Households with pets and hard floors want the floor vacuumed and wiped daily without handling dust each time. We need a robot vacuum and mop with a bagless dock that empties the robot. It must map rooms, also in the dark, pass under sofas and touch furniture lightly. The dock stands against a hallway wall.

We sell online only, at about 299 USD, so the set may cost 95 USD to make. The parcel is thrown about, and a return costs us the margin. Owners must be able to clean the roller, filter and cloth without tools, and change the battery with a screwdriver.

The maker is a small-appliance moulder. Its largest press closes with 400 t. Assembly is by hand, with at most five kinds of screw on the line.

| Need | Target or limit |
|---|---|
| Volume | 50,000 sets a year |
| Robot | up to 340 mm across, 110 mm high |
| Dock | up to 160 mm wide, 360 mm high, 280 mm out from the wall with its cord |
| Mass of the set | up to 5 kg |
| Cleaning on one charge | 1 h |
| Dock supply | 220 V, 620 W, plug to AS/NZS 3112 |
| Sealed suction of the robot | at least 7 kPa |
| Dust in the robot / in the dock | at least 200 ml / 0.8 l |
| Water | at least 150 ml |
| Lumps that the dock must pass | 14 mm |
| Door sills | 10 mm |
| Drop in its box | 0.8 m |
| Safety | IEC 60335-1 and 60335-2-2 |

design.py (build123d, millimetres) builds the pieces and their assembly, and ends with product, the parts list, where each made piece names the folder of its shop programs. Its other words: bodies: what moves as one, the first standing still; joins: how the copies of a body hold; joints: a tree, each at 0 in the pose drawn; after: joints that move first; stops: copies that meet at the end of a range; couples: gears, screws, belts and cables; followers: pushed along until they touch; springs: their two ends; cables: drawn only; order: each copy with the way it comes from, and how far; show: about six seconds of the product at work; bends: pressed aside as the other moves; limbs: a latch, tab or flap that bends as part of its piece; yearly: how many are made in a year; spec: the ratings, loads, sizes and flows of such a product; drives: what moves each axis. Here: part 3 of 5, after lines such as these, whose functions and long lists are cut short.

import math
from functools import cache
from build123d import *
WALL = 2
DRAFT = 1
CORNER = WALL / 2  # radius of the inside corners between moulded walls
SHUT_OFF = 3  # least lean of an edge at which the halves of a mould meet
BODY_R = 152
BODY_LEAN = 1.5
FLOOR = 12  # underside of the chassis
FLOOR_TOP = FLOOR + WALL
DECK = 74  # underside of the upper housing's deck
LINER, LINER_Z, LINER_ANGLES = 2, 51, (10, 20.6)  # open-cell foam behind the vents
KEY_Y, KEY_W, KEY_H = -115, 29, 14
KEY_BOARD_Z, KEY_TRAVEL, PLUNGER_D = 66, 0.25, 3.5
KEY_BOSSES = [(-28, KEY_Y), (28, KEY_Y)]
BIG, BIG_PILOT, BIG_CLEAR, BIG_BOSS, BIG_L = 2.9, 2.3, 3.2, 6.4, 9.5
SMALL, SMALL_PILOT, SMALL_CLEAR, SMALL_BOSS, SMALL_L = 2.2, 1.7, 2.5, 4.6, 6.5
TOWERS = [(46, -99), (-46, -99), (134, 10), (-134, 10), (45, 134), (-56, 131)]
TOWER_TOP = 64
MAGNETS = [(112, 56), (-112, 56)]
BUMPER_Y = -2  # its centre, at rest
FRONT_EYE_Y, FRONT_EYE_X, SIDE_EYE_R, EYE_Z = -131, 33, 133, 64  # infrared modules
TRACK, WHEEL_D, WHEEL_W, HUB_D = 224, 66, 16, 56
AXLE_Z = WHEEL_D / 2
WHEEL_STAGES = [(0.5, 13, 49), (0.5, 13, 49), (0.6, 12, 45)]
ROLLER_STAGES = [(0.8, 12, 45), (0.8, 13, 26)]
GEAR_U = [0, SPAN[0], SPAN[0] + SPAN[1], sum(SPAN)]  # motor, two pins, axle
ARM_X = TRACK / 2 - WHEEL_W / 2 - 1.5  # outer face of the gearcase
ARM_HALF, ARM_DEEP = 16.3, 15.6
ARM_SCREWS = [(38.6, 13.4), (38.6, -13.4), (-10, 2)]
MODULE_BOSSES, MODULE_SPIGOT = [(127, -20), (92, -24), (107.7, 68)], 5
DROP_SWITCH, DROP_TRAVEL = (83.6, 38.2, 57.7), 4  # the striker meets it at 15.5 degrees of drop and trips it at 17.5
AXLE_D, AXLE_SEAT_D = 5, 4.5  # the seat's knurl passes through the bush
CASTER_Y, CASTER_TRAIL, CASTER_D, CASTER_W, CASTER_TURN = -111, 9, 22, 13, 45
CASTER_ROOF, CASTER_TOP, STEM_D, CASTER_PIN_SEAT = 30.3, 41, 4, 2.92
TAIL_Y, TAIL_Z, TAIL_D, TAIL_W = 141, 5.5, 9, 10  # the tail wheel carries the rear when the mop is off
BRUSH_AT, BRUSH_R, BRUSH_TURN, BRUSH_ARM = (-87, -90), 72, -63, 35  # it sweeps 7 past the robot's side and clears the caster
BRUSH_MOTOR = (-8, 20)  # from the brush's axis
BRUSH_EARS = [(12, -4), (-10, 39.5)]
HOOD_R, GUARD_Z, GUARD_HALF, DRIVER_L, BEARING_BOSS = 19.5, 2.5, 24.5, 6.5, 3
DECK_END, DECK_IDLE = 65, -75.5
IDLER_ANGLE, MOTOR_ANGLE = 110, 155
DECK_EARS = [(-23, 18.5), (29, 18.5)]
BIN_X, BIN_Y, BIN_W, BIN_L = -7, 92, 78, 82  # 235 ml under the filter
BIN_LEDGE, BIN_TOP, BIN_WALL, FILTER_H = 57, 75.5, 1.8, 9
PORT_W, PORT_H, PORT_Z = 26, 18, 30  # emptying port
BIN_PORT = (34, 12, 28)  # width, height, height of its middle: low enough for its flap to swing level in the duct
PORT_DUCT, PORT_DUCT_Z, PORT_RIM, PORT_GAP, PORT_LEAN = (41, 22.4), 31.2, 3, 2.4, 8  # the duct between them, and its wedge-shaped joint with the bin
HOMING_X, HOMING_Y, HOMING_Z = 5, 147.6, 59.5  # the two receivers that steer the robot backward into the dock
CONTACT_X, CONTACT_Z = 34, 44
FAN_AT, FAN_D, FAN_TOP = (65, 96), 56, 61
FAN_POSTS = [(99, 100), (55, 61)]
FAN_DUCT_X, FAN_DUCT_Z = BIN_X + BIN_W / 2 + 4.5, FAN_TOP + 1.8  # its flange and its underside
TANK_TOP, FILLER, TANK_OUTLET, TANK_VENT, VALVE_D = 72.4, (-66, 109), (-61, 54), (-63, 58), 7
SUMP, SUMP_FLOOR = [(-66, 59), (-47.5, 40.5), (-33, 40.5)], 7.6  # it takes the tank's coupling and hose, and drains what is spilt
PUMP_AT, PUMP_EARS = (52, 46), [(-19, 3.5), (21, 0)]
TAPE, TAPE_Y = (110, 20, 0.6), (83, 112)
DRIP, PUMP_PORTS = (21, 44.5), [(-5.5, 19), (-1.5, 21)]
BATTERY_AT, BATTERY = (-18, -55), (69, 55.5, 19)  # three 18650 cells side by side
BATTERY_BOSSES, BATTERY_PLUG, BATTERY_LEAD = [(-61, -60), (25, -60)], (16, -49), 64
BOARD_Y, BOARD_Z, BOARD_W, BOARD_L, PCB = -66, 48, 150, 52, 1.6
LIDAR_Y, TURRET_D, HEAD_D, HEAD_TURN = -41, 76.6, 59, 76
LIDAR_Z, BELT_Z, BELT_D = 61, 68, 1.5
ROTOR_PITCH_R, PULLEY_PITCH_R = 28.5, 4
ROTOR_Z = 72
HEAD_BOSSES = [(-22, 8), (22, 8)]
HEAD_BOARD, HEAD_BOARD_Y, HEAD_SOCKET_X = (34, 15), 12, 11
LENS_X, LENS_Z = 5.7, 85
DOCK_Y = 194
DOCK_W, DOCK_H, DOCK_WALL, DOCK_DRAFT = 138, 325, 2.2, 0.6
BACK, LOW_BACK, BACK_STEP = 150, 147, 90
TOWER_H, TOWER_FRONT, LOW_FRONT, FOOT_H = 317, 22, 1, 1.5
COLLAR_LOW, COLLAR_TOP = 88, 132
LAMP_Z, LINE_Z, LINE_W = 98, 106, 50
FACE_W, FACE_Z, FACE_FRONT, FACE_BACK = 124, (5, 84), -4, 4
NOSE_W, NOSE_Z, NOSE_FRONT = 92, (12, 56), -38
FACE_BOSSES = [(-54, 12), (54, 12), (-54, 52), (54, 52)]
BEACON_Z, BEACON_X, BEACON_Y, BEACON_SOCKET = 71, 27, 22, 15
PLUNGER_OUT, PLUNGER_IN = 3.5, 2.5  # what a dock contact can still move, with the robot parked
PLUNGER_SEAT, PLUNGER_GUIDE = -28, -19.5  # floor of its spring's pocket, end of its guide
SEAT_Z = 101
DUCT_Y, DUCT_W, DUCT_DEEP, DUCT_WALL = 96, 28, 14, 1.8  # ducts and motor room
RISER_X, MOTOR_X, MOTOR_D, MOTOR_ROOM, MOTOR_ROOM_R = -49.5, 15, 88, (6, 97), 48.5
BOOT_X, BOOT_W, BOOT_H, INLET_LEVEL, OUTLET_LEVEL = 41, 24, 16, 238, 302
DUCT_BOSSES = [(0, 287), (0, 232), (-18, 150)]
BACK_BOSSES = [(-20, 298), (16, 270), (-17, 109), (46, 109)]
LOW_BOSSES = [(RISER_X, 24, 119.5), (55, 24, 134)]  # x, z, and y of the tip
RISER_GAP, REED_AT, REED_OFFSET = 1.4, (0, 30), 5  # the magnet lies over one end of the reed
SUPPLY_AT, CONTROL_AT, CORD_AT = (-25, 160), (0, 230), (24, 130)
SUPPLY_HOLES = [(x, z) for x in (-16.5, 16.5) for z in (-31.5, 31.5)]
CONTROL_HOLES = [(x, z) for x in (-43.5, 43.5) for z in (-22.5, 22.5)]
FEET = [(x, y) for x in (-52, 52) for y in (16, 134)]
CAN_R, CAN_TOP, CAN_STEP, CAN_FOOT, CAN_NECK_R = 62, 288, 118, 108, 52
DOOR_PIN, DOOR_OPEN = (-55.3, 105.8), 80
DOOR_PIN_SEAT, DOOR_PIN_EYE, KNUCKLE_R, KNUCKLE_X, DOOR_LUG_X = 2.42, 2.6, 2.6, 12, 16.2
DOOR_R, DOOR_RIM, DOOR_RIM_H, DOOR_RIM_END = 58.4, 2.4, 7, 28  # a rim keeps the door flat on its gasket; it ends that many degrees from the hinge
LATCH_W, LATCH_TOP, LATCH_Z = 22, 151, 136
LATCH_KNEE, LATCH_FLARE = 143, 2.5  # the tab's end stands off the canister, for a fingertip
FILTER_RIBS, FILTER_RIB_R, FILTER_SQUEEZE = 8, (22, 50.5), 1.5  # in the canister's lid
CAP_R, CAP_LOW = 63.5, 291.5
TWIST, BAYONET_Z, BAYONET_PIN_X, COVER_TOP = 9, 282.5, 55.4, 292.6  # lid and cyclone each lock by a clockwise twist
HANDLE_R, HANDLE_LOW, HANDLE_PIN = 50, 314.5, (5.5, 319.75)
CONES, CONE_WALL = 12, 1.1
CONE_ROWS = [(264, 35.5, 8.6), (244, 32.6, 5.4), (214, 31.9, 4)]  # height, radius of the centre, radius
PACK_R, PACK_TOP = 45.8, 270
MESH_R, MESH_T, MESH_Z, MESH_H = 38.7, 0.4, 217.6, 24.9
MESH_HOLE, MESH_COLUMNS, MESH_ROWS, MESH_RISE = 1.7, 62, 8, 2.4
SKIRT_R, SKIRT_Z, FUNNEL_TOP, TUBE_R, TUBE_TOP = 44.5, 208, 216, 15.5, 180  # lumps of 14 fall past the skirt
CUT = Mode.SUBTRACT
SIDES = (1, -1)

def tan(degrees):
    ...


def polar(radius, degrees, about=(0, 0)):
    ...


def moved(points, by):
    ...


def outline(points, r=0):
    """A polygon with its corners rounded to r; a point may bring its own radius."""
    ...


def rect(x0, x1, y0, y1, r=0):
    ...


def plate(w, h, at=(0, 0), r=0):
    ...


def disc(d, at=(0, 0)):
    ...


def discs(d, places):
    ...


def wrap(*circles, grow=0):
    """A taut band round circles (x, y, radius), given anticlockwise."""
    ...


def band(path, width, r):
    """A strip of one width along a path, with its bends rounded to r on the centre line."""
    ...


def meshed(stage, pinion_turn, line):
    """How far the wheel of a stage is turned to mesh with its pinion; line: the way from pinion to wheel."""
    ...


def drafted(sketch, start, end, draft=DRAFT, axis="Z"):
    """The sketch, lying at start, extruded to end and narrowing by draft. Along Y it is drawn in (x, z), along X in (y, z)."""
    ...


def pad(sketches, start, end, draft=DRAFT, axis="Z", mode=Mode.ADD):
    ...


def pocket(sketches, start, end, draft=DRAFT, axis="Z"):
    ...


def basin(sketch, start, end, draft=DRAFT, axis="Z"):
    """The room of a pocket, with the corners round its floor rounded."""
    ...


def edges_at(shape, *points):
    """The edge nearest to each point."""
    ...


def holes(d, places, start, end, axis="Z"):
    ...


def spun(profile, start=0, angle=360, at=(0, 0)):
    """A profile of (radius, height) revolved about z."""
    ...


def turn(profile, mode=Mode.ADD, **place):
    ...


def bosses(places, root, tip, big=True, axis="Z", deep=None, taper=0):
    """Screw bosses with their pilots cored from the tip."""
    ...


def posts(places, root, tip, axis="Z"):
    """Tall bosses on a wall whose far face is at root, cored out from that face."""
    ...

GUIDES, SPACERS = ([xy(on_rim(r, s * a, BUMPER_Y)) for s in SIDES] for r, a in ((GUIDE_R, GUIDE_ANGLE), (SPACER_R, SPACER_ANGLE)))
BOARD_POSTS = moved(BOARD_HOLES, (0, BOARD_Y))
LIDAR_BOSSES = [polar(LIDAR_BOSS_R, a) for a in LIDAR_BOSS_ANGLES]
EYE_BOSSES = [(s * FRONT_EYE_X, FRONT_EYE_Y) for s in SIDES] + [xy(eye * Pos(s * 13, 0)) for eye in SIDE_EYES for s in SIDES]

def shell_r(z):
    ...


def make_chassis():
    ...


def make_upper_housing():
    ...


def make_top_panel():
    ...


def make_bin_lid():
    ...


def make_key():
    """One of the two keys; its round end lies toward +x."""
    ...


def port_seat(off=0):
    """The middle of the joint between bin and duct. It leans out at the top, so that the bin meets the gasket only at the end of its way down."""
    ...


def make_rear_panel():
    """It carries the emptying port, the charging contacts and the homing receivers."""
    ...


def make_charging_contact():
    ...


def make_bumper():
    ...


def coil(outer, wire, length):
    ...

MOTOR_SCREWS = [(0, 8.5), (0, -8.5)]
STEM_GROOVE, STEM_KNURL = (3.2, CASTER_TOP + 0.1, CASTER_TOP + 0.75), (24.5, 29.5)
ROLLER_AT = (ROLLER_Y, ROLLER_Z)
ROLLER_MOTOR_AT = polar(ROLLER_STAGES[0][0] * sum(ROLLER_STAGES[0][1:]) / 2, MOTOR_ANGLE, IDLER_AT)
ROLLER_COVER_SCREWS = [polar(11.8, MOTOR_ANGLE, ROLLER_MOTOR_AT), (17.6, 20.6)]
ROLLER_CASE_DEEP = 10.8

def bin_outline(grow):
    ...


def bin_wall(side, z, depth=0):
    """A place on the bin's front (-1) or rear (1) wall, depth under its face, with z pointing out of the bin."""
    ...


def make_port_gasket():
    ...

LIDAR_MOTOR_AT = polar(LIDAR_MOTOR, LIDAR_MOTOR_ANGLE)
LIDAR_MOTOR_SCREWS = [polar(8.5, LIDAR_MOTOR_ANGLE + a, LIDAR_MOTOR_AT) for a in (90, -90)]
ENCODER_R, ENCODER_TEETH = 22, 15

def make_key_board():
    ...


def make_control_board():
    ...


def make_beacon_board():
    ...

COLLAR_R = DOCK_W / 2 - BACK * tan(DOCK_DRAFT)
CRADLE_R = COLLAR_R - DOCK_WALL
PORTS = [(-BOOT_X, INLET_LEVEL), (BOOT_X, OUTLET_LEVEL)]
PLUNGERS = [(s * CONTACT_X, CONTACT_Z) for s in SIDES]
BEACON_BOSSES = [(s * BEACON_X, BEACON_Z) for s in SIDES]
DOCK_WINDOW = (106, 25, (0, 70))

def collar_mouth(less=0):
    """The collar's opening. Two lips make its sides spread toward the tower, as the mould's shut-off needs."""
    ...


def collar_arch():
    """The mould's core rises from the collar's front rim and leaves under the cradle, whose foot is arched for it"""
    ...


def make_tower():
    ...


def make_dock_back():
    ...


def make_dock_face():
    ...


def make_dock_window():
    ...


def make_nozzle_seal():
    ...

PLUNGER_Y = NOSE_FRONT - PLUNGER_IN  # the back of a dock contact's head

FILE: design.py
PLUNGER_CLIP = PLUNGER_Y - PLUNGER_GUIDE - PLUNGER_OUT

PLUNGER_PROFILE = [(0, PLUNGER_CLIP - 4), (1.7, PLUNGER_CLIP - 4), (STEM_D / 2, PLUNGER_CLIP - 3.7), (STEM_D / 2, 0), (5, 0), (5, 1.1), (4.6, 1.5), (0, 1.5)]
PLUNGER_GROOVE = (STEM_GROOVE[0], PLUNGER_CLIP - 0.63, PLUNGER_CLIP + 0.02)
CONTACT_COIL = dict(outer=5.5, wire=0.4, length=PLUNGER_SEAT - PLUNGER_Y)


def make_dock_contact():
    """A sprung plunger: its clip stops it outward, its head inward."""
    d, low, high = PLUNGER_GROOVE
    with BuildPart() as contact:
        turn(PLUNGER_PROFILE)
        turn([(d / 2, low), (3, low), (3, high), (d / 2, high)], CUT)
    return contact.part


def make_contact_spring():
    return coil(**CONTACT_COIL)


def make_canister_seat():
    inner = 60.9
    sector = plate(LATCH_W + 1.8, 35, (0, 57.5))  # takes the latch's tab, and so turns the ports toward their boots
    with BuildPart() as seat:
        pad([disc(2 * inner + 3.8), disc(2 * inner + 9.6) & plate(LATCH_W + 5.6, 40, (0, 60))], COLLAR_TOP - 0.1, SEAT_Z)
        pad([collar_mouth(0.15) & rect(-70, 70, -70, 24), disc(2 * COLLAR_R) & rect(-64, 64, 20, 70)], COLLAR_TOP - 0.1, COLLAR_TOP - WALL, 0)
        rim = (disc(2 * COLLAR_R - 0.2) - disc(2 * CRADLE_R)) & rect(-63, 63, TOWER_FRONT, 70)
        add(drafted(rim, COLLAR_TOP - 0.1, COLLAR_TOP + 8) & Pos(0, 0, -0.1) * collar_arch())  # fills the arch under the cradle
        add(basin(disc(2 * inner), COLLAR_TOP, SEAT_Z + WALL), mode=CUT)
        pocket(disc(2 * inner + 5.8) & sector, COLLAR_TOP, SEAT_Z + WALL)
        pad(rect(MOTOR_X - 7, MOTOR_X + 7, DUCT_Y - MOTOR_ROOM_R - 2, DUCT_Y - MOTOR_ROOM_R - 0.1), SEAT_Z, SEAT_Z - 8)  # bears on the motor room
    return seat.part


NOZZLE_PATH = [(0, NOSE_FRONT + WALL), (0, 16), (RISER_X, 44), (RISER_X, DUCT_Y - DUCT_DEEP - RISER_GAP)]
NOZZLE_Z = (PORT_Z - 12, PORT_Z + 12 - DUCT_WALL)


def past_ends(path, by):
    return [(path[0][0], path[0][1] - by), *path[1:-1], (path[-1][0], path[-1][1] + by)]


def make_nozzle_duct():
    with BuildPart() as duct:
        pad(band(NOZZLE_PATH, DUCT_W, 16), NOZZLE_Z[1], NOZZLE_Z[0])
        pocket(band(past_ends(NOZZLE_PATH, 2), DUCT_W - 2 * DUCT_WALL, 16), NOZZLE_Z[1], NOZZLE_Z[0] + DUCT_WALL, SHUT_OFF)
    return duct.part


def make_nozzle_duct_lid():
    with BuildPart() as lid:
        pad(band(NOZZLE_PATH, DUCT_W, 16), NOZZLE_Z[1], NOZZLE_Z[1] + DUCT_WALL, 0)
        pad(band(NOZZLE_PATH, DUCT_W - 2 * DUCT_WALL - 0.2, 16), NOZZLE_Z[1], NOZZLE_Z[1] - 1, 0)
        pocket(band(past_ends(NOZZLE_PATH, 2), DUCT_W - 2 * DUCT_WALL - 2.4, 16), NOZZLE_Z[1] - 1, NOZZLE_Z[1], 0)
    return lid.part


def make_riser_gasket():
    with BuildPart() as frame:
        pad(plate(DUCT_W + 0.7, 24.7, r=1), 0, 2, 0)
        pocket(plate(DUCT_W - 2 * DUCT_WALL, 20, r=1), 0, 2, 0)
    return frame.part


def duct_outlines(less):
    left, right, top = RISER_X - DUCT_W / 2 + less, RISER_X + DUCT_W / 2 - less, INLET_LEVEL + 13 - less
    riser = outline([(left, 15 + less), (right, 15 + less), (right, 205), (-25 - less, 222), (-25 - less, top), (left, top)], 4 - less)
    clean = band([(MOTOR_X, MOTOR_ROOM[1] - 4 - less), (MOTOR_X, 180), (BOOT_X, 215), (BOOT_X, OUTLET_LEVEL + 11.4 - less)], DUCT_W - 2 * less, 22)
    return [riser, clean]


def duct_body(side, less):
    """One half of riser, clean-air duct and motor room; side -1 is the front."""
    room = drafted(disc(2 * (MOTOR_ROOM_R - less), (MOTOR_X, DUCT_Y)), 0, 100, 0)
    room &= drafted(rect(-60, 80, MOTOR_ROOM[0] + less, MOTOR_ROOM[1] - less), DUCT_Y, DUCT_Y + side * 52, 0.75, "Y")
    return [room] + [drafted(o, DUCT_Y, DUCT_Y + side * (DUCT_DEEP - less), DRAFT, "Y") for o in duct_outlines(less)]


def duct_half(side, web):
    """Features that both halves have."""
    add(duct_body(side, 0))
    pad(web, DUCT_Y, DUCT_Y + side * WALL, 0, "Y")
    add(duct_body(side, DUCT_WALL), mode=CUT)
    saddle = drafted(rect(-40, 70, 14, 16.2), DUCT_Y + side * 48, DUCT_Y, 0.6, "Y") & drafted(disc(2 * MOTOR_ROOM_R - 2, (MOTOR_X, DUCT_Y)), 0, 30, 0)
    add(saddle - drafted(disc(40, (MOTOR_X, DUCT_Y)), 0, 30, 0))


DUCT_PEGS = [(-20, 102), (-20, 247), (22, 247)]


def make_duct_front():
    front = DUCT_Y - DUCT_DEEP
    with BuildPart() as duct:
        pad(plate(DUCT_W + 4.2, 28.2, (RISER_X, PORT_Z), 1), DUCT_Y, front - 5, DRAFT, "Y")  # socket for the nozzle duct and its gasket
        duct_half(-1, [rect(-37, BOOT_X - 12, MOTOR_ROOM[1] - 1, 306, 3), rect(20, 54, MOTOR_ROOM[1] - 1, 117, 3), rect(-37, -32, 20, 100)])
        pad([plate(BOOT_W + 3, BOOT_H + 3, at, 3.5) for at in PORTS], 64, front + 1, -0.75, "Y")
        pocket([plate(BOOT_W, BOOT_H, at, 2) for at in PORTS], 64, front + DUCT_WALL, -0.75, "Y")
        pocket(plate(DUCT_W + 0.4, 24.4, (RISER_X, PORT_Z), 0.5), front, front - 5, -DRAFT, "Y")
        pocket(plate(DUCT_W - 4.1, 20.8, (RISER_X, PORT_Z), 0.5), front, front + DUCT_WALL, 0, "Y")  # wider than the nose, so that nothing lodges here
        pocket([plate(7, 30, (MOTOR_X + x, 38), 3) for x in (-10, 0, 10, 20, 30)], 45, 75, -DRAFT, "Y")  # exhaust
        bosses(BACK_BOSSES, DUCT_Y, DUCT_Y + 10, axis="Y")
        pad(discs(3, DUCT_PEGS), DUCT_Y, DUCT_Y + 3, 0, "Y")
        holes(BIG_CLEAR, DUCT_BOSSES, DUCT_Y - WALL, DUCT_Y, "Y")
    return duct.part


def make_duct_rear():
    with BuildPart() as duct:
        for (x, z, tip), root in zip(LOW_BOSSES, (DUCT_Y + DUCT_DEEP - 1, DUCT_Y + 20)):
            bosses([(x, z)], root, tip, axis="Y", deep=8.5)
        duct_half(1, [rect(-37, 3, MOTOR_ROOM[1] - 1, 105), rect(-37, -32, 20, 100), rect(-27, BOOT_X - 12, 243, 251)])
        holes(3.1, DUCT_PEGS, DUCT_Y, DUCT_Y + WALL, "Y")
        pocket(disc(7, (MOTOR_X + 28, 40)), 145, 125, -DRAFT, "Y")  # the motor's leads
    return duct.part


def make_upper_motor_mount():
    r, top = MOTOR_ROOM_R - DUCT_WALL, MOTOR_ROOM[1] - DUCT_WALL
    with BuildPart() as mount:
        turn([(MOTOR_D / 2 - 0.1, 80), (r + 0.1, 80), (r + 0.1, top - 0.7), (19, top), (19, 90), (MOTOR_D / 2 - 0.1, 90)])
    return mount.part


def make_lower_motor_mount():
    with BuildPart() as mount:
        turn([(8, MOTOR_ROOM[0] + DUCT_WALL), (20.1, MOTOR_ROOM[0] + DUCT_WALL), (20.1, 20), (14.9, 20), (14.9, 13), (8, 13)])
    return mount.part


def port_boot(x, radius):
    """The suction draws the canister against it; its edge is plain, without a lip"""
    with BuildPart() as boot:
        pad(plate(BOOT_W + 6.4, BOOT_H + 6.4, (x, 0), 5), 27, 70, 0, "Y")
        pocket(plate(BOOT_W + 2.1, BOOT_H + 2.1, (x, 0), 3), 64, 70, 0, "Y")
        pocket(plate(BOOT_W + 1, BOOT_H + 1, (x, 0), 2.5), 10, 64, 0, "Y")
        pocket(disc(2 * radius), -20, 20, 0)
    return boot.part


def make_inlet_port_boot():
    return port_boot(-BOOT_X, canister_r(INLET_LEVEL) - 0.4)


def make_outlet_port_boot():
    return port_boot(BOOT_X, CAP_R - 0.5)


def make_exhaust_filter():
    with BuildPart() as foam:
        pad(plate(58, 52, r=3), 0, 6, 0)
    return foam.part


# ---------------------------------------------------------------- canister
def bayonet_slot():
    """In (y, z): the way of a lug of the cone cover, down and round to its stop, past a detent."""
    low, high = BAYONET_Z - 2.5, BAYONET_Z + 2.5
    return outline([(-3.2, low), (13.3, low), (13.3, CAN_TOP + 1), (5.7, CAN_TOP + 1), (5.7, high), (4.8, high - 0.5), (3.9, high - 0.5), (3.2, high), (-3.2, high)])


def canister_r(z):
    return CAN_R - (CAN_TOP - z) * tan(DOCK_DRAFT)


def canister_room():
    neck_r = CAN_NECK_R - DOCK_WALL
    return spun([(0, CAN_FOOT), (neck_r, CAN_FOOT), (neck_r + 0.05, CAN_FOOT + 3), (canister_r(CAN_STEP) - DOCK_WALL, CAN_STEP + 1, 2), (CAN_R - DOCK_WALL, CAN_TOP), (0, CAN_TOP)], start=75)


def make_canister():
    y, z = DOOR_PIN
    with BuildPart() as can:
        turn([(0, CAN_FOOT), (CAN_NECK_R, CAN_FOOT), (CAN_NECK_R + 0.05, CAN_FOOT + 2), (canister_r(CAN_STEP), CAN_STEP), (CAN_R, CAN_TOP), (0, CAN_TOP)], start=75)
        pad(rect(-DOOR_LUG_X, DOOR_LUG_X, -CAN_NECK_R - 0.4, -46), CAN_FOOT + 6, CAN_FOOT)  # the door's heel stops here
        lug = [disc(2 * KNUCKLE_R, DOOR_PIN), outline([(y - KNUCKLE_R, z), (y + KNUCKLE_R, z), (-CAN_NECK_R, CAN_FOOT + 1), (-CAN_NECK_R, CAN_STEP + 0.5), (y - KNUCKLE_R, CAN_STEP + 0.5)])]
        for s in SIDES:
            pad(lug, s * (KNUCKLE_X + 0.2), s * DOOR_LUG_X, 0, "X")
        r = canister_r(LATCH_Z)
        pad(outline([(r - 1, LATCH_Z - 3), (r, LATCH_Z - 3), (r + 1.25, LATCH_Z + 0.8), (r + 1.25, LATCH_Z + 1.5), (r - 1, LATCH_Z + 1.5)]), -4, 4, 0, "X")  # the latch's nib
        add(canister_room(), mode=CUT)
        pocket(plate(BOOT_W, BOOT_H, PORTS[0], 2), 15, 65, -0.75, "Y")  # tangential inlet
        add([Rot(0, 0, a) * drafted(bayonet_slot(), 55, 65, 0, "X") for a in (0, 180)], mode=CUT)
        holes(DOOR_PIN_SEAT, [DOOR_PIN], -DOOR_LUG_X, DOOR_LUG_X, "X")
    return can.part


def latch_window():
    return plate(9, 5.2, (0, LATCH_Z - 1), 0.5)


DOOR_LOW = SEAT_Z + WALL
LATCH_INSIDE = [(60.45, DOOR_LOW), (60.85, LATCH_KNEE), (60.9 + LATCH_FLARE, LATCH_TOP)]
LATCH_OUTSIDE = [(62.35, DOOR_LOW), (62, LATCH_KNEE), (62 + LATCH_FLARE, LATCH_TOP)]


def make_dump_door():
    y, z = DOOR_PIN
    top = CAN_FOOT - WALL
    rimmed = disc(2 * DOOR_R) - outline([(0, 0), *[polar(70, s * DOOR_RIM_END - 90) for s in SIDES]])
    tab = outline([(-LATCH_W / 2, SEAT_Z), (LATCH_W / 2, SEAT_Z), (LATCH_W / 2 - 0.6, LATCH_TOP, 9), (0.6 - LATCH_W / 2, LATCH_TOP, 9)])
    with BuildPart() as door:
        pad([rimmed, disc(2 * CAN_NECK_R + 2), disc(123) & rect(0.5 - LATCH_W / 2, LATCH_W / 2 - 0.5, 40, 70), rect(-KNUCKLE_X, KNUCKLE_X, y, -40)], DOOR_LOW, top, 0)
        pad(rimmed - disc(2 * (DOOR_R - DOOR_RIM)), top, top + DOOR_RIM_H)
        knuckle = wrap((y, z, KNUCKLE_R), (*polar(4.2, 61.8 + DOOR_OPEN, DOOR_PIN), 1))  # with the heel that stops it
        add(drafted(knuckle, -KNUCKLE_X, KNUCKLE_X, 0, "X") & drafted(disc(120.2), SEAT_Z, CAN_STEP, 0))
        add(spun(LATCH_OUTSIDE + LATCH_INSIDE[::-1], 70, 40) & drafted(tab, 50, 70, 0, "Y"))
        pocket(latch_window(), 58, 65, 0, "Y")
        holes(6.1, [REED_AT], DOOR_LOW, SEAT_Z + 4)
        holes(DOOR_PIN_EYE, [DOOR_PIN], -KNUCKLE_X, KNUCKLE_X, "X")
    return door.part


def make_door_gasket():
    with BuildPart() as sheet:
        pad(disc(2 * CAN_NECK_R + 1), 0, 3, 0)
    return sheet.part


def make_funnel():
    with BuildPart() as funnel:
        turn([(TUBE_R - 2.4, CAN_FOOT), (TUBE_R - 0.9, CAN_FOOT), (TUBE_R, TUBE_TOP), (38.9, 212.2), (39.3, 214, 0.5), (SKIRT_R - 0.9, SKIRT_Z - 0.4), (SKIRT_R, SKIRT_Z + 0.6),
              (40, FUNNEL_TOP), (37.7, FUNNEL_TOP), (37.5, 212.8), (TUBE_R - 1.5, TUBE_TOP + 0.5)], start=90)
    return funnel.part


def cone_places(radius):
    return [polar(radius, 360 * k / CONES) for k in range(CONES)]


def make_tip_plate():
    with BuildPart() as tips:
        turn([(0, FUNNEL_TOP), (36.4, FUNNEL_TOP), (36.55, FUNNEL_TOP - 2), (37.5, FUNNEL_TOP - 2), (37.6, FUNNEL_TOP), (MESH_R + 1.4, FUNNEL_TOP), (MESH_R + 1.3, 220.6),
              (MESH_R + 0.35, 220.6), (MESH_R + 0.25, MESH_Z), (0, MESH_Z)], start=90)
        pocket(discs(8.45, cone_places(CONE_ROWS[2][1] + 0.07)), MESH_Z, FUNNEL_TOP, 2)
        holes(BIG_CLEAR, [(0, 0)], FUNNEL_TOP, MESH_Z)
    return tips.part


def mesh_holes():
    """(part of a turn, height) of each hole, clear of the seam."""
    return [((k + 0.5 + row % 2 / 2) / MESH_COLUMNS, 4.8 + row * MESH_RISE) for row in range(MESH_ROWS) for k in range(MESH_COLUMNS - row % 2)]


def make_mesh():
    with BuildPart() as mesh:
        turn([(MESH_R - MESH_T, 0), (MESH_R, 0), (MESH_R, MESH_H), (MESH_R - MESH_T, MESH_H)])
        add([Solid.make_cylinder(MESH_HOLE / 2, 1, Plane((*polar(MESH_R - 0.7, 360 * at), z), z_dir=(*polar(1, 360 * at), 0))) for at, z in mesh_holes()], mode=CUT, clean=False)
    return mesh.part


def make_mesh_ring():
    low, (top, centre, radius) = MESH_Z + MESH_H, CONE_ROWS[1]
    with BuildPart() as ring:
        turn([(12.6, low), (MESH_R + 0.25, low), (MESH_R + 0.25, low - 1.2), (MESH_R + 1.2, low - 1.2), (MESH_R + 1.2, top), (14.1, top, CORNER), (13.7, CONE_ROWS[0][0]), (12.2, CONE_ROWS[0][0])], start=90)
        holes(2 * radius + 0.1, cone_places(centre), low, top)
    return ring.part


def cone(less):
    with BuildPart() as body:
        for z, centre, radius in CONE_ROWS:
            with BuildSketch(Plane.XY.offset(z)):
                with Locations((centre, 0)):
                    Circle(radius - less)
        loft(ruled=True)
    return body.part


def make_cone_pack():
    low, centre, radius = CONE_ROWS[0]
    around = [Rot(0, 0, 360 * k / CONES) for k in range(CONES)]
    shell = cone(0) - cone(CONE_WALL)
    with BuildPart() as pack:
        pad(disc(2 * PACK_R), PACK_TOP, low, 0.75)
        pad([Rot(0, 0, 60 * k) * rect(PACK_R - 1, PACK_R + 0.8, -0.7, 0.7) for k in range(6)], PACK_TOP, low, 0.75)
        pocket(disc(52), PACK_TOP, low + 1.6)
        pocket(discs(2 * (radius - CONE_WALL), cone_places(centre)), low, PACK_TOP, -DRAFT)
        pocket([r * rect(23, centre, 2.8, 7.1) for r in around], PACK_TOP, low + 1.6)  # tangential inlets
        holes(3, [polar(42.2, 360 * (k + 0.5) / CONES) for k in range(CONES)], PACK_TOP, low + 1.6)
        holes(24.4, [(0, 0)], low, low + 1.6)
        add([r * shell for r in around])
        tip, centre, radius = CONE_ROWS[2]
        pad(discs(2 * radius - 1, cone_places(centre)), tip, tip + 1, 0)
        holes(5.4, cone_places(centre), tip, tip + 1)  # dust outlets
    return pack.part


def cover_room():
    return spun([(0, PACK_TOP + WALL), (44, PACK_TOP + WALL, CORNER), (44.2, 278), (57.5, 278, CORNER), (57.8, CAN_TOP + 1), (59.2, CAN_TOP + 1.2), (59.3, COVER_TOP), (0, COVER_TOP)], start=45)


def make_cone_cover():
    pipes = cone_places(CONE_ROWS[0][1])
    with BuildPart() as cover:
        turn([(0, PACK_TOP), (46, PACK_TOP), (46.2, 276, CORNER), (59.3, 276), (59.6, CAN_TOP), (CAP_R, CAN_TOP), (CAP_R, CAP_LOW - 0.3), (60.85, CAP_LOW - 0.3), (60.8, COVER_TOP), (0, COVER_TOP)], start=45)
        for s in SIDES:
            pad(plate(6, 4.6, (0, BAYONET_Z), 1), s * 58.5, s * 61.7, DRAFT, "X")  # lugs for the canister's slots; they hold the pins for the lid's hooks
        holes(1.95, [(0, BAYONET_Z)], -63, 63, "X")
        add(cover_room(), mode=CUT)
        pad([Rot(0, 0, a + b) * rect(54.6, 58.5, -0.6, 0.6) for a in (45, 90, 135) for b in (0, 180)], 278, 286)  # these centre the filter
        pad(discs(7.8, pipes), PACK_TOP, 259)
        pocket(discs(5.8, pipes), PACK_TOP + WALL, 259)
        pad(discs(2.9, [polar(42.2, 360 * (k + 0.5) / CONES) for k in (0, 4, 8)]), PACK_TOP, PACK_TOP - 3, 0)
        posts([(0, 0)], PACK_TOP + WALL, MESH_Z)
    return cover.part


def make_motor_filter():
    with BuildPart() as foam:
        pad(disc(109), 0, 10, 0)
    return foam.part


def make_cover_seal():
    """A flat ring under the cone cover, whose edge wipes the canister's wall below the slots."""
    return ring(2 * (canister_r(275) - DOCK_WALL + 0.4), 104, 0, 1.5)


def make_lid_seal():
    with BuildPart() as seal:
        turn([(58.2, COVER_TOP - 2.6), (59.4, COVER_TOP - 2.6), (59.4, COVER_TOP), (61.75, COVER_TOP), (61.75, COVER_TOP + 0.9), (58.2, COVER_TOP + 0.9)], start=45)
    return seal.part


def cap_room():
    floor, roof = HANDLE_LOW - 0.3 - WALL, DOCK_H - WALL
    mouth = [(0, CAP_LOW), (61.9, CAP_LOW), (61.45, CAP_LOW + 0.7)]
    r_floor, r_roof = (61.45 - (z - CAP_LOW - 0.7) * tan(0.7) for z in (floor, roof))
    low = spun([*mouth, (r_floor, floor, CORNER), (0, floor)], start=90)
    high = spun([*mouth, (r_roof, roof, CORNER), (HANDLE_R + 1.15, roof, CORNER), (HANDLE_R + 1, floor), (0, floor)], start=90)
    return low + (high & drafted(rect(-70, 70, -70, -WALL), floor - WALL, DOCK_H))


def hook_notch():
    """In (y, z): the way of a bayonet pin into a hook of the lid, past a detent."""
    low, high = BAYONET_Z - 1.1, BAYONET_Z + 1.1
    return outline([(-6, low - 0.4), (-2.6, low + 0.45), (-1.6, low + 0.45), (-0.8, low), (1.1, low), (1.1, high), (-6, high + 0.4)])


def make_canister_lid():
    y, z = HANDLE_PIN
    floor = HANDLE_LOW - 0.3
    with BuildPart() as lid:
        turn([(0, CAP_LOW), (CAP_R, CAP_LOW), (CAP_R - 0.45, DOCK_H, 1), (HANDLE_R - 0.2, DOCK_H), (HANDLE_R - 0.2, DOCK_H - WALL), (0, DOCK_H - WALL)], start=200)
        add(cap_room(), mode=CUT)
        for half in (Rot(0, 0, 0), Rot(0, 0, 180)):
            add(half * drafted(rect(55, 56.8, -5, 7), BAYONET_Z - 4.1, DOCK_H - 1, -0.55))  # bayonet hooks
            add(half * drafted(hook_notch(), 53, 59, 0, "X"), mode=CUT)
        pocket(rect(-70, 70, 0, 70) - disc(2 * HANDLE_R - 0.7), floor, DOCK_H, -DRAFT)
        fillet(edges_at(lid.part, (0, HANDLE_R, floor)), CORNER)
        add(basin(disc(2 * HANDLE_R - 4.6), DOCK_H, floor), mode=CUT)
        pocket(rect(-52, 52, y - 2.1, y + 2.1) & disc(2 * HANDLE_R), z - 2.05, DOCK_H, -DRAFT)  # bearings of the handle
        pocket(plate(BOOT_W, BOOT_H, PORTS[1], 2), 15, 66, -0.75, "Y")
        ribs = [Rot(0, 0, 360 * (k + 0.5) / FILTER_RIBS) for k in range(FILTER_RIBS)]
        pad([rib * rect(*FILTER_RIB_R, -0.9, 0.9) for rib in ribs], floor - WALL, CAN_TOP - FILTER_SQUEEZE, 0.75)  # these press the filter on its ledge, against the air
        fillet(edges_at(lid.part, *[(rib * Pos(sum(FILTER_RIB_R) / 2, s * 0.9, floor - WALL)).position for rib in ribs for s in SIDES]), CORNER / 2)
    return lid.part


def make_lid_disc():
    y, z = HANDLE_PIN
    low = DOCK_H - WALL
    with BuildPart() as cap:
        turn([(0, low), (41, low), (42.5, low - 1.5), (46.2, low - 1.5), (46.2, low - 3), (47.5, low - 3), (47.6, low), (HANDLE_R - 0.4, low), (HANDLE_R - 0.4, DOCK_H),
              (48.4, DOCK_H), (47, low + 0.4), (43, low + 0.4), (41.5, DOCK_H - 0.3), (0, DOCK_H - 0.3)])
        pad([rect(s * 46.5, s * 49, y - 1.9, y + 1.9) for s in SIDES], low, z + 2.05, 0)
    return cap.part


def make_handle():
    y, z = HANDLE_PIN
    half = (DOCK_H - HANDLE_LOW) / 2
    with BuildPart() as handle:
        turn([(HANDLE_R + 0.15, HANDLE_LOW), (CAP_R - 0.3, HANDLE_LOW), (CAP_R - 0.48, DOCK_H, 1), (HANDLE_R + 0.35, DOCK_H)], angle=180)
        pad([rect(s * (HANDLE_R - 0.6), s * (HANDLE_R + 1), y - 2.5, y + 2.5) for s in SIDES], HANDLE_LOW, DOCK_H, 0)
        pad(wrap((y, z, half - 0.05), (90, z, half + 3)), -70, 70, 0, "X", Mode.INTERSECT)
        add(basin((disc(2 * CAP_R - 4.6) - disc(2 * HANDLE_R + 4)) & rect(-70, 70, 4, 70), HANDLE_LOW, DOCK_H - WALL), mode=CUT)
        for end in (HANDLE_LOW, DOCK_H):
            pocket(rect(0.25 - HANDLE_R, HANDLE_R - 0.25, -1, 2 * y + 2), z, end, -0.75)  # flats that clear the lid's disc
        for s in SIDES:
            pad(disc(4, HANDLE_PIN), s * 47.5, s * 50.9, 0, "X")
    return handle.part


# ---------------------------------------------------------------- bought parts
def pan_screw(d, length, head, high, point):
    with BuildPart() as screw:
        turn([(0, -length), (0.3 if point > 1 else d / 2 - point, -length), (d / 2, point - length), (d / 2, 0), (head / 2, 0), (head / 2, high * 0.55), (head / 3, high), (0, high)])
        pocket([plate(head * 0.55, head * 0.13), plate(head * 0.13, head * 0.55)], high, high * 0.4, 0)
    return screw.part


def make_screw():
    return pan_screw(BIG, BIG_L, 5.5, 2.4, 2.3)


def make_small_screw():
    return pan_screw(SMALL, SMALL_L, 4.2, 1.8, 1.75)


def make_motor_screw():
    return pan_screw(2, 4, 4, 1.6, 0.24)


def make_roller_motor_screw():
    return pan_screw(2.5, 5, 5, 2.1, 0.3)


def pin(d, length):
    with BuildPart() as dowel:
        turn([(0, 0), (d / 2 - 0.2, 0), (d / 2, 0.2), (d / 2, length - 0.2), (d / 2 - 0.2, length), (0, length)])
    return dowel.part


def ring(outer, inner, low, high):
    with BuildPart() as tube:
        pad(disc(outer), low, high, 0)
        if inner:
            holes(inner, [(0, 0)], low, high)
    return tube.part


def make_bearing_outer_ring():
    """Of a 6804 bearing, with its shields."""
    with BuildPart() as outer:
        turn([(12, 0.3), (13.8, 0.3), (13.8, 0), (16, 0), (16, 7), (13.8, 7), (13.8, 6.7), (12, 6.7)])
    return outer.part


def make_axle_bush():
    with BuildPart() as bush:
        turn([((AXLE_D + 0.04) / 2, 0), (5, 0), (5, 1), (4, 1), (4, 5.7), (3.8, 6), ((AXLE_D + 0.04) / 2, 6)])
    return bush.part


def make_roller_bearing_outer_ring():
    """Of a 6702 bearing, with its seals."""
    with BuildPart() as outer:
        turn([(8.5, 0.2), (9.6, 0.2), (9.6, 0), (10.5, 0), (10.5, 4), (9.6, 4), (9.6, 3.8), (8.5, 3.8)])
    return outer.part


def armature(shaft, out, d, length, gap=0):
    """A motor's shaft with its armature, or with gap the room for them."""
    s, a = shaft / 2 + gap / 5, d / 2 - 3.2 + gap * 3
    return spun([(0, 1 - length - gap), (s, 1 - length - gap), (s, 4.2 - length - gap), (a, 4.2 - length - gap), (a, gap - 4.2), (s, gap - 4.2), (s, out), (0, out)])


def can_motor(d, length, shaft, boss, thread, screws, encoder=False):
    with BuildPart() as motor:
        turn([(0, -length), (d / 2 - 0.5, -length), (d / 2 - 0.5, 2.5 - length), (d / 2, 2.5 - length), (d / 2, 0, 0.9), (boss / 2, 0), (boss / 2, 1.2), (0, 1.2)])
        if encoder:
            pad([disc(13), plate(6, 17)], -length, -length - 3.6, 0)
        else:
            pad([plate(2.6, 0.5, (0, s * d / 3)) for s in SIDES], -length, -length - 3, 0)
        add(armature(shaft, 2, d, length, 0.1), mode=CUT)
        holes(thread, [(0, s * screws) for s in SIDES], 0, -3.6)
    return motor.part


def motor_shaft(*sizes):
    with BuildPart() as shaft:
        add(armature(*sizes))
    return shaft.part


def make_wheel_motor():
    return can_motor(24.4, 30.8, 2, 6.4, 2, 8.5, encoder=True)


def make_roller_motor():
    return can_motor(27.7, 37.8, 2.3, 10, 2.5, 8)


def make_lidar_motor():
    return can_motor(24.4, 12.3, 2, 6, 2, 8.5)


def side_output(gap=0):
    return spun([(0, FLOOR_TOP - 0.2), (2.5 + gap / 2, FLOOR_TOP - 0.2), (2.5 + gap / 2, 17 - gap), (8 + gap, 17 - gap), (8 + gap, 21 + gap), (2.5 + gap / 2, 21 + gap), (2.5 + gap / 2, 25 + gap), (0, 25 + gap)])


def make_side_gearmotor():
    with BuildPart() as unit:
        pad(wrap((0, 0, 10), (*BRUSH_MOTOR, 16)), FLOOR_TOP, 27, 0)
        pad([wrap((*BRUSH_EARS[0], 3), (0, 0, 4)), wrap((*BRUSH_EARS[1], 3), (*BRUSH_MOTOR, 4))], 20, 21.6, 0)
        pad(disc(24.4, BRUSH_MOTOR), 27, 42, 0)
        pad([plate(2.6, 0.5, (BRUSH_MOTOR[0], BRUSH_MOTOR[1] + s * 8)) for s in SIDES], 42, 44, 0)
        holes(SMALL_CLEAR, BRUSH_EARS, 20, 21.6)
        add(side_output(0.1), mode=CUT)
    return unit.part


def make_side_output():
    with BuildPart() as output:
        add(side_output())
        pad(plate(6, 6), 8.3, FLOOR_TOP - 0.2, 0)
        holes(SMALL_PILOT, [(0, 0)], 8.3, 14)
    return output.part


def impeller(d, low, high, rotor, gap=0):
    """The shaft, rotor and back plate of a fan whose blades stand from low to high."""
    r, bottom, top = rotor
    s = 2 + gap / 2
    return spun([(0, bottom - 3 - gap), (s, bottom - 3 - gap), (s, bottom - gap), (r + gap, bottom - gap), (r + gap, top + gap), (s, top + gap), (s, low - 1), (d / 2, low - 1), (d / 2, low), (4, low), (2, high - 3), (0, high - 3)])


def fan_wheel(d, low, high, rotor, blades):
    with BuildPart() as wheel:
        add(impeller(d, low, high, rotor))
        pad([Rot(0, 0, 360 * k / blades) * Pos(d / 4.4, 0) * Rot(0, 0, 50) * rect(0, d / 3.3, -0.5, 0.5) for k in range(blades)], low, high, 0)
    return wheel.part


BLOWER = (44, 48, 58.5, (8, 24, 38))
SUCTION = (78, 76, 86, (18, 26, 54))


def make_blower():
    with BuildPart() as blower:
        pad([disc(FAN_D), rect(0, 35, -23, -9)], 44, FAN_TOP, 0)
        pad(disc(30), 18, 44, 0)
        pad(plate(8, 5, (0, -16)), 32, 40, 0)  # socket
        pocket([disc(FAN_D - 3.2), rect(0, 35, -21.6, -10.4)], 46, FAN_TOP - 1.6, 0)
        holes(26, [(0, 0)], 50, FAN_TOP)
        add(impeller(*BLOWER, 0.1), mode=CUT)
    return blower.part


def make_suction_motor():
    with BuildPart() as motor:
        turn([(0, 13), (15, 13), (15, 21), (33, 21, 3), (33, 62), (MOTOR_D / 2, 62), (MOTOR_D / 2, 90, 2), (0, 90)])
        pocket(disc(MOTOR_D - 2), 73, 88.5, 0)
        holes(32, [(0, 0)], 80, 90)
        holes(7, [polar(38.5, 30 * k) for k in range(12)], 62, 74)  # the air leaves past the windings
        pad(plate(12, 8, (24, 24)), 34, 46, 0)  # terminals
        add(impeller(*SUCTION, 0.1), mode=CUT)
    return motor.part


def make_pump():
    with BuildPart() as pump:
        pad(plate(16, 16, (0, 22.5), 4), -14, -3, 0, "X")
        pad(disc(15.5, (0, 22.5)), -3, 16, 0, "X")
        pad(wrap(*[(*at, 3) for at in PUMP_EARS]), 20, 21.6, 0)
        pad(discs(2.6, PUMP_PORTS), -14, -19, 0, "X")
        holes(SMALL_CLEAR, PUMP_EARS, 20, 21.6)
    return pump.part


def valve(wall, bore):
    """A silicone slit valve that snaps into a wall; with a bore, as the coupling holds it open."""
    r = VALVE_D / 2
    with BuildPart() as body:
        turn([(0, -0.8), (r + 1.2, -0.8), (r + 1.2, 0), (r + 0.05, 0), (r + 0.05, wall), (r + 0.6, wall), (r - 0.5, wall + 1.2), (0, wall + 1.2)])
        holes(2.9, [(0, 0)], -0.8, wall + (1.2 if bore else 0.5))
    return body.part


def make_tank_coupling():
    """An elbow with a spigot that opens the tank's valve, and a barb for the hose."""
    with BuildPart() as elbow:
        turn([(0, 0), (3, 0), (3, 5.4), (1.5, 5.4), (1.5, 9.6), (1.1, 10.4), (0, 10.4)])
        pad(disc(2.4, (0, 3)), 2, 6, 0, "X")
        pad(disc(3, (0, 3)), 6, 8, 10, "X")
        holes(1.5, [(0, 0)], 3, 10.4)
        holes(1.4, [(0, 3)], 0, 8, "X")
    return elbow.part


def make_hook_tape():
    with BuildPart() as tape:
        pad(plate(*TAPE[:2]), 0, TAPE[2], 0)
    return tape.part


def make_homing_sensor():
    with BuildPart() as module:
        pad(plate(24, 8), 0, -6, 0)
        pad(discs(4.6, [(s * HOMING_X, 0) for s in SIDES]), 0, 1.6, 10)
    return module.part


def make_speaker():
    with BuildPart() as speaker:
        turn([(12, 0), (14, 0), (14, 1), (11, 2.6), (6.75, 2.6), (6.75, 5), (0, 5), (0, 1.4), (5, 1.4)])
    return speaker.part


def make_battery():
    with BuildPart() as pack:
        pad(plate(BATTERY[1], BATTERY[2], (0, BATTERY[2] / 2), BATTERY[2] / 2 - 0.1), -BATTERY[0] / 2, BATTERY[0] / 2, 0, "X")
    return pack.part


def make_battery_pad():
    with BuildPart() as foam:
        pad(plate(40, 22, r=2), 0, 1.5, 0)
    return foam.part


def make_cliff_sensor():
    with BuildPart() as sensor:
        pad(plate(14, 8), 0, 9, 0)
        holes(3.4, [(-3, 0), (3, 0)], 0, 1.5)
    return sensor.part


def make_light_gate():
    with BuildPart() as gate:
        pad(plate(12, 6), DECK, 63, 0)
        pocket(plate(3.4, 8), 63, 69.5, 0)
    return gate.part


def eye(width, screws, lenses):
    with BuildPart() as module:
        pad(plate(width, 8, r=1.5), 40, EYE_Z - WALL, 0)
        pad(plate(2 * screws + 6, 8, r=3), EYE_Z - WALL, EYE_Z, 0)
        pad(discs(5, [(x, 48) for x in lenses]), -4, -6, 10, "Y")
        holes(SMALL_CLEAR, [(s * screws, 0) for s in SIDES], EYE_Z - WALL, EYE_Z)
    return module.part


def make_front_eye():
    return eye(56, FRONT_EYE_X, (-22, -7, 7, 22))


def make_side_eye():
    return eye(18, 13, (-4.5, 4.5))


def make_tact_switch():
    with BuildPart() as switch:
        pad(plate(6, 6), 0, 3.5, 0)
        holes(PLUNGER_D + 1.1, [(0, 0)], 2 - KEY_TRAVEL, 2.8)
        holes(PLUNGER_D + 0.1, [(0, 0)], 2.8, 3.5)
    return switch.part


def plunger(d, tip, low, high):
    """A switch's plunger with the collar that keeps it in."""
    with BuildPart() as stem:
        pad(disc(d + 1), low, high, 0)
        pad(disc(d), low, tip, 0)
    return stem.part


def make_drop_switch():
    with BuildPart() as switch:
        pad(plate(5.8, 12.8), 0, 10, 0)
        holes(3.1, [(0, 0)], 2, 3 + DROP_TRAVEL)
        holes(2.1, [(0, 0)], 0, 2)
        pad([plate(1.2, 0.5, (0, y)) for y in (2, 4.5)], 10, 13.5, 0)
    return switch.part


def make_hepa_filter():
    with BuildPart() as cartridge:
        pad(bin_outline(-0.1), BIN_LEDGE, BIN_LEDGE + FILTER_H, 0)
        pocket(bin_outline(-3), BIN_LEDGE, BIN_LEDGE + FILTER_H, 0)
        folds = [(BIN_X - 38 + 4 * k, BIN_LEDGE + 1 + k % 2 * (FILTER_H - 3)) for k in range(20)]
        add(drafted(outline(folds + [(x, z + 1) for x, z in folds[::-1]]), 40, 140, 0, "Y") & drafted(bin_outline(-2), 50, 70, 0))
    return cartridge.part


def make_lidar_belt():
    path = wrap((0, 0, ROTOR_PITCH_R), (*LIDAR_MOTOR_AT, PULLEY_PITCH_R)).outer_wire()
    with BuildPart() as belt:
        with BuildSketch(Plane(path @ 0, z_dir=path % 0)):
            Circle(BELT_D / 2)
        sweep(path=path)
    return belt.part

def make_range_finder():
    low = ROTOR_Z + 1.6
    with BuildPart() as optics:
        pad(rect(-18, 18, -14, 6, 2), low, low + 1.6, 0)
        pad(rect(-12, 12, -14, 2, 1), low, LENS_Z + 5.5, 0)
        pad(discs(9, [(s * LENS_X, LENS_Z) for s in SIDES]), -14, -25, 0, "Y")
        holes(7, [(s * LENS_X, LENS_Z) for s in SIDES], -25, -22, "Y")
        holes(3, [(s * 15, -4) for s in SIDES], low, low + 1.6)
    return optics.part


def make_speed_fork():
    with BuildPart() as fork:
        pad(plate(4, 5.4, (0, ENCODER_R)), ROTOR_Z, LIDAR_Z + 3, 0)
        pocket(plate(5, 2.2, (0, ENCODER_R)), LIDAR_Z + 3, LIDAR_Z + 6, 0)
    return fork.part


def make_e_clip():
    with BuildPart() as clip:
        pad(disc(7.3), 0, 0.6, 0)
        pocket([disc(3.2), outline([(0, -1.3), (5, -2.2), (5, 2.2), (0, 1.3)])], 0, 0.6, 0)
    return clip.part


def make_power_supply():
    with BuildPart() as supply:
        pad(plate(40, 70), 0, PCB, 0)
        pad(plate(22, 20, (0, 2)), PCB, 22, 0)
        pad(discs(12, [(-8, -17)]) + discs(8, [(6, 19), (-6, 19)]), PCB, 18, 0)
        pad([plate(12, 7, (0, s * 30)) for s in SIDES], PCB, 11, 0)
        holes(3.2, SUPPLY_HOLES, 0, PCB)
    return supply.part


def make_strain_relief():
    with BuildPart() as bush:
        pad(disc(13), 0, 5, 8)
        pad(disc(9.96) & plate(12, 8.96), 0, -8, 0)
        for s in SIDES:
            pad(outline([(s * 4.5, -WALL), (s * 5.5, -WALL), (s * 4.6, -7), (s * 4, -7)]), -1.5, 1.5, 0, "Y")
        holes(5, [(0, 0)], -8, 5)
    return bush.part


def make_mains_plug():
    with BuildPart() as plug:
        pad(plate(34, 20, (0, 10), 8), 0, 26, 8, "Y")
        pad(disc(10, (0, 10)), 26, 42, 4, "Y")
        pad([Pos(s * 7.9, 10) * Rot(0, 0, s * 30) * plate(1.6, 6.35) for s in SIDES], 0, -17, 0, "Y")  # AS/NZS 3112
    return plug.part


def make_lamp():
    with BuildPart() as lamp:
        turn([(0, -1), (1.9, -1), (1.9, 0), (1.5, 0), (1.5, 2.6, 1.2), (0, 2.6)])
    return lamp.part


def make_reed_switch():
    with BuildPart() as reed:
        pad(plate(16, 4, r=1), 0, -3.5, 0)
    return reed.part


# ---------------------------------------------------------------- places
UP, DOWN, LEFT, RIGHT, AHEAD, BEHIND = (0, 0, 1), (0, 0, -1), (1, 0, 0), (-1, 0, 0), (0, -1, 0), (0, 1, 0)


def facing(at, way, x_dir=None):
    """A place whose z points that way."""
    return Plane(at, x_dir=x_dir, z_dir=way).location


def flat(places, z, way=UP, within=Location()):
    return [within * facing((x, y, z), way) for x, y in places]


def upright(places, y, way):
    """Places (x, z) in the dock."""
    return [DOCK * facing((x, y, z), way) for x, z in places]


def handed(places, s):
    return [(x, s * y) for x, y in places]


HERE, DOCK, LIDAR, BUMPER = Location(), Pos(0, DOCK_Y), Pos(0, LIDAR_Y), Pos(0, BUMPER_Y)
HEAD = LIDAR * Rot(0, 0, HEAD_TURN)
ARMS = {s: facing((s * ARM_X, GEAR_U[3], AXLE_Z), (-s, 0, 0), AHEAD) for s in SIDES}
WHEELS = {s: facing((s * TRACK / 2, 0, AXLE_Z), (-s, 0, 0), AHEAD) for s in SIDES}
KEY_SWITCHES = flat([(s * KEY_W / 2, KEY_Y) for s in SIDES], KEY_BOARD_Z + PCB)
DROP_SWITCHES = {s: facing((s * DROP_SWITCH[0], *DROP_SWITCH[1:]), AHEAD, LEFT) for s in SIDES}
GEAR_TURNS = [0]
for stage in WHEEL_STAGES:
    GEAR_TURNS.append(meshed(stage, GEAR_TURNS[-1], 0))
GEARS = [[ARMS[s] * Pos(u, 0) * Rot(0, 0, a) for s in SIDES] for u, a in zip(GEAR_U, GEAR_TURNS)]
ROLLER_CASE = facing((DECK_END, 0, 0), LEFT, BEHIND)
IDLER_TURN = meshed(ROLLER_STAGES[0], 0, MOTOR_ANGLE + 180)
ROLLER_TURN = meshed(ROLLER_STAGES[1], IDLER_TURN, IDLER_ANGLE + 180)
ROLLER_MOTOR = ROLLER_CASE * Pos(*ROLLER_MOTOR_AT)
ROLLER_DRIVE = ROLLER_CASE * Pos(*ROLLER_AT) * Rot(0, 0, ROLLER_TURN)
ROLLER = ROLLER_DRIVE * Pos(0, 0, -BEARING_BOSS - 0.5) * Rot(180, 0, 0)
CASTER = Pos(0, CASTER_Y) * Rot(0, 0, CASTER_TURN)
CASTER_WHEEL = CASTER * facing((0, -CASTER_TRAIL, CASTER_D / 2), LEFT)
TAIL = facing((0, TAIL_Y, TAIL_Z), LEFT)
LINERS = [Rot(0, 0, 90 - s * (90 - a)) * Pos(shell_r(LINER_Z) - WALL - LINER, 0, LINER_Z) * Rot(0, -BODY_LEAN, 0) * facing((0, 0, 0), LEFT, BEHIND) for s in SIDES for a in LINER_ANGLES]
EMPTYING_FLAP = bin_wall(1, BIN_PORT[2])
COUPLING = Pos(*TANK_OUTLET, SUMP_FLOOR - 0.5) * Rot(0, 0, -45)
HOMING = facing((0, HOMING_Y, HOMING_Z), BEHIND, RIGHT)
HEAD_PCB = HEAD * facing((0, HEAD_BOARD_Y, ROTOR_Z + 1.6 + HEAD_BOARD[1] / 2), BEHIND, RIGHT)
BEACON = DOCK * facing((0, BEACON_Y, BEACON_Z), AHEAD, LEFT)
DOCK_CONTACTS = [DOCK * facing((x, PLUNGER_Y, z), AHEAD, (s, 0, 0)) for s, (x, z) in zip(SIDES, PLUNGERS)]
BRUSH = Pos(*BRUSH_AT) * Rot(0, 0, BRUSH_TURN)
LIDAR_DRIVE = LIDAR * Pos(*LIDAR_MOTOR_AT)
SUCTION_AT = DOCK * Pos(MOTOR_X, DUCT_Y)
BOARD_BACK = BACK - 10.5
CONTROL = DOCK * facing((CONTROL_AT[0], BOARD_BACK, CONTROL_AT[1]), AHEAD, LEFT)
SUPPLY = DOCK * facing((SUPPLY_AT[0], BOARD_BACK, SUPPLY_AT[1]), AHEAD, LEFT)
PLUG = DOCK * Pos(-90, 218) * Rot(0, 0, -90)

SCREWS = {
    "housing": flat(TOWERS, TOWER_TOP - WALL, DOWN),
    "modules": flat([(s * x, y) for s in SIDES for x, y in MODULE_BOSSES], FLOOR, DOWN),
    "gearcase": flat(DECK_EARS, WALL, UP, ROLLER_CASE),
    "board": flat(BOARD_POSTS, BOARD_Z + PCB),
    "fan": flat(FAN_POSTS, FAN_DUCT_Z + WALL),
    "lidar": flat(LIDAR_BOSSES, LIDAR_Z, DOWN, LIDAR),
    "cones": flat([(0, 0)], FUNNEL_TOP, DOWN, DOCK),
    "ducts": upright(DUCT_BOSSES, DUCT_Y, BEHIND),
    "back": upright(BACK_BOSSES, DUCT_Y + 10 + WALL, BEHIND) + [DOCK * facing((x, tip + WALL, z), BEHIND) for x, z, tip in LOW_BOSSES],
    "dock boards": upright(moved(SUPPLY_HOLES, SUPPLY_AT) + moved(CONTROL_HOLES, CONTROL_AT), BOARD_BACK - PCB, AHEAD)}
SMALL_SCREWS = {
    "left": flat(ARM_SCREWS, ARM_DEEP + WALL, UP, ARMS[1]),
    "right": flat(handed(ARM_SCREWS, -1), ARM_DEEP + WALL, UP, ARMS[-1]),
    "bumper": flat(GUIDES + SPACERS, FLOOR + 0.3, DOWN),
    "roller": flat(ROLLER_COVER_SCREWS, ROLLER_CASE_DEEP + 1.5, UP, ROLLER_CASE),
    "side drive": flat(moved(BRUSH_EARS, BRUSH_AT), 21.6),
    "pump": flat(moved(PUMP_EARS, PUMP_AT), 21.6),
    "brush": flat([BRUSH_AT], 6.3, DOWN),
    "battery": flat(BATTERY_BOSSES, FLOOR - 1.6, DOWN),
    "eyes": flat(EYE_BOSSES, EYE_Z - WALL, DOWN),
    "keys": flat(KEY_BOSSES, KEY_BOARD_Z, DOWN),
    "head": flat(HEAD_BOSSES, ROTOR_Z, DOWN, HEAD),
    "face": upright(FACE_BOSSES, FACE_BACK + DOCK_WALL, BEHIND),
    "beacon": upright(BEACON_BOSSES, BEACON_Y, BEHIND)}
MOTOR_SCREW_PLACES = {
    "left": flat(MOTOR_SCREWS, WALL, UP, ARMS[1]),
    "right": flat(MOTOR_SCREWS, WALL, UP, ARMS[-1]),
    "lidar": flat(LIDAR_MOTOR_SCREWS, LIDAR_Z + WALL, UP, LIDAR)}
# The motors' screws carry a locking patch; the others lock in the threads that they form.
FASTENERS = {"Screw": SCREWS, "Small screw": SMALL_SCREWS, "Motor screw": MOTOR_SCREW_PLACES}


def each(places, piece):
    return [place * piece for place in places]


if __name__ == "__main__":
    magnet = ring(6, 0, 0, 3)
    assembly = Compound(children=[
        DOCK * make_tower(),  # Tower-1
        DOCK * make_dock_back(),  # Dock back-1
        DOCK * make_dock_face(),  # Dock face-1
        DOCK * facing((0, FACE_FRONT + 1, DOCK_WINDOW[2][1]), AHEAD, LEFT) * make_dock_window(),  # Dock window-1
        DOCK * facing((0, NOSE_FRONT, PORT_Z), AHEAD, LEFT) * make_nozzle_seal(),  # Nozzle seal-1
        *each(DOCK_CONTACTS, make_dock_contact()),  # Dock contact
        *each(upright(PLUNGERS, PLUNGER_Y, BEHIND), make_contact_spring()),  # Contact spring
        *each([place * Pos(0, 0, PLUNGER_CLIP - 0.6) for place in DOCK_CONTACTS], make_e_clip()),  # Contact clip
        BEACON * make_beacon_board(),  # Beacon board-1
        DOCK * facing((0, -CRADLE_R + 0.03, LAMP_Z), AHEAD) * make_lamp(),  # Lamp-1
        DOCK * make_canister_seat(),  # Canister seat-1
        DOCK * Pos(*REED_AT, SEAT_Z) * Pos(REED_OFFSET, 0) * make_reed_switch(),  # Reed switch-1
        DOCK * make_nozzle_duct(),  # Nozzle duct-1
        DOCK * make_nozzle_duct_lid(),  # Nozzle duct lid-1
        DOCK * make_duct_front(),  # Duct front-1
        DOCK * make_duct_rear(),  # Duct rear-1
        DOCK * facing((RISER_X, DUCT_Y - DUCT_DEEP, PORT_Z), AHEAD, LEFT) * make_riser_gasket(),  # Riser gasket-1
        SUCTION_AT * make_suction_motor(),  # Suction motor-1
        SUCTION_AT * fan_wheel(*SUCTION, 9),  # Suction rotor-1
        SUCTION_AT * make_upper_motor_mount(),  # Upper motor mount-1
        SUCTION_AT * make_lower_motor_mount(),  # Lower motor mount-1
        DOCK * Pos(0, 0, INLET_LEVEL) * make_inlet_port_boot(),  # Inlet port boot-1
        DOCK * Pos(0, 0, OUTLET_LEVEL) * make_outlet_port_boot(),  # Outlet port boot-1
        DOCK * Pos(CRADLE_R + 110.5 * tan(DOCK_DRAFT), 110.5, 137.5) * Rot(0, 0, -DOCK_DRAFT) * facing((0, 0, 0), RIGHT, BEHIND) * make_exhaust_filter(),  # Exhaust filter-1
        SUPPLY * make_power_supply(),  # Power supply-1
        CONTROL * make_control_board(),  # Control board-1
        DOCK * facing((CORD_AT[0], BACK, CORD_AT[1]), BEHIND, LEFT) * make_strain_relief(),  # Strain relief-1
        PLUG * make_mains_plug(),  # Mains plug-1
        *each(flat(FEET, FOOT_H, UP, DOCK), ring(10, 0, -FOOT_H, 0)),  # Foot
        DOCK * make_canister(),  # Canister-1
        DOCK * make_dump_door(),  # Dump door-1
        DOCK * Pos(0, 0, CAN_FOOT - WALL) * make_door_gasket(),  # Door gasket-1
        DOCK * facing((-16, *DOOR_PIN), LEFT) * pin(2.5, 32),  # Door pin-1
        DOCK * Pos(*REED_AT, SEAT_Z + WALL) * ring(6, 0, 0, 2),  # Door magnet-1
        DOCK * make_funnel(),  # Funnel-1
        DOCK * make_tip_plate(),  # Tip plate-1
        DOCK * Pos(0, 0, MESH_Z) * Rot(0, 0, 120) * make_mesh(),  # Mesh-1
        DOCK * make_mesh_ring(),  # Mesh ring-1
        DOCK * make_cone_pack(),  # Cone pack-1
        DOCK * make_cone_cover(),  # Cone cover-1
        DOCK * Pos(0, 0, 274.5) * make_cover_seal(),  # Cover seal-1
        DOCK * make_lid_seal(),  # Lid seal-1
        *each([DOCK * facing((s * BAYONET_PIN_X, 0, BAYONET_Z), (s, 0, 0)) for s in SIDES], pin(2, 6)),  # Bayonet pin
        DOCK * Pos(0, 0, 278) * make_motor_filter(),  # Motor filter-1
        DOCK * make_canister_lid(),  # Canister lid-1
        DOCK * make_lid_disc(),  # Lid disc-1
        DOCK * make_handle(),  # Handle-1
        HERE * make_chassis(),  # Chassis-1
        HERE * make_upper_housing(),  # Upper housing-1
        HERE * make_top_panel(),  # Top panel-1
        HERE * make_bin_lid(),  # Bin lid-1
        *each(flat(MAGNETS, 68.5) + flat(MAGNETS, 73), magnet),  # Magnet
        *each([Pos(0, KEY_Y) * Rot(0, 0, a) for a in (0, 180)], make_key()),  # Key
        Pos(0, KEY_Y, KEY_BOARD_Z) * make_key_board(),  # Key board-1
        *each(KEY_SWITCHES, make_tact_switch()),  # Tact switch
        *each(KEY_SWITCHES, plunger(PLUNGER_D, 5, 2, 2.8)),  # Tact switch plunger
        HERE * make_rear_panel(),  # Rear panel-1
        *each([facing((s * CONTACT_X, BODY_R - 1.5, CONTACT_Z), BEHIND) for s in SIDES], make_charging_contact()),  # Charging contact
        HOMING * make_homing_sensor(),  # Homing sensor-1
        port_seat(PORT_GAP - 3.5) * make_port_gasket(),  # Port gasket-1
        BUMPER * make_bumper(),  # Bumper-1
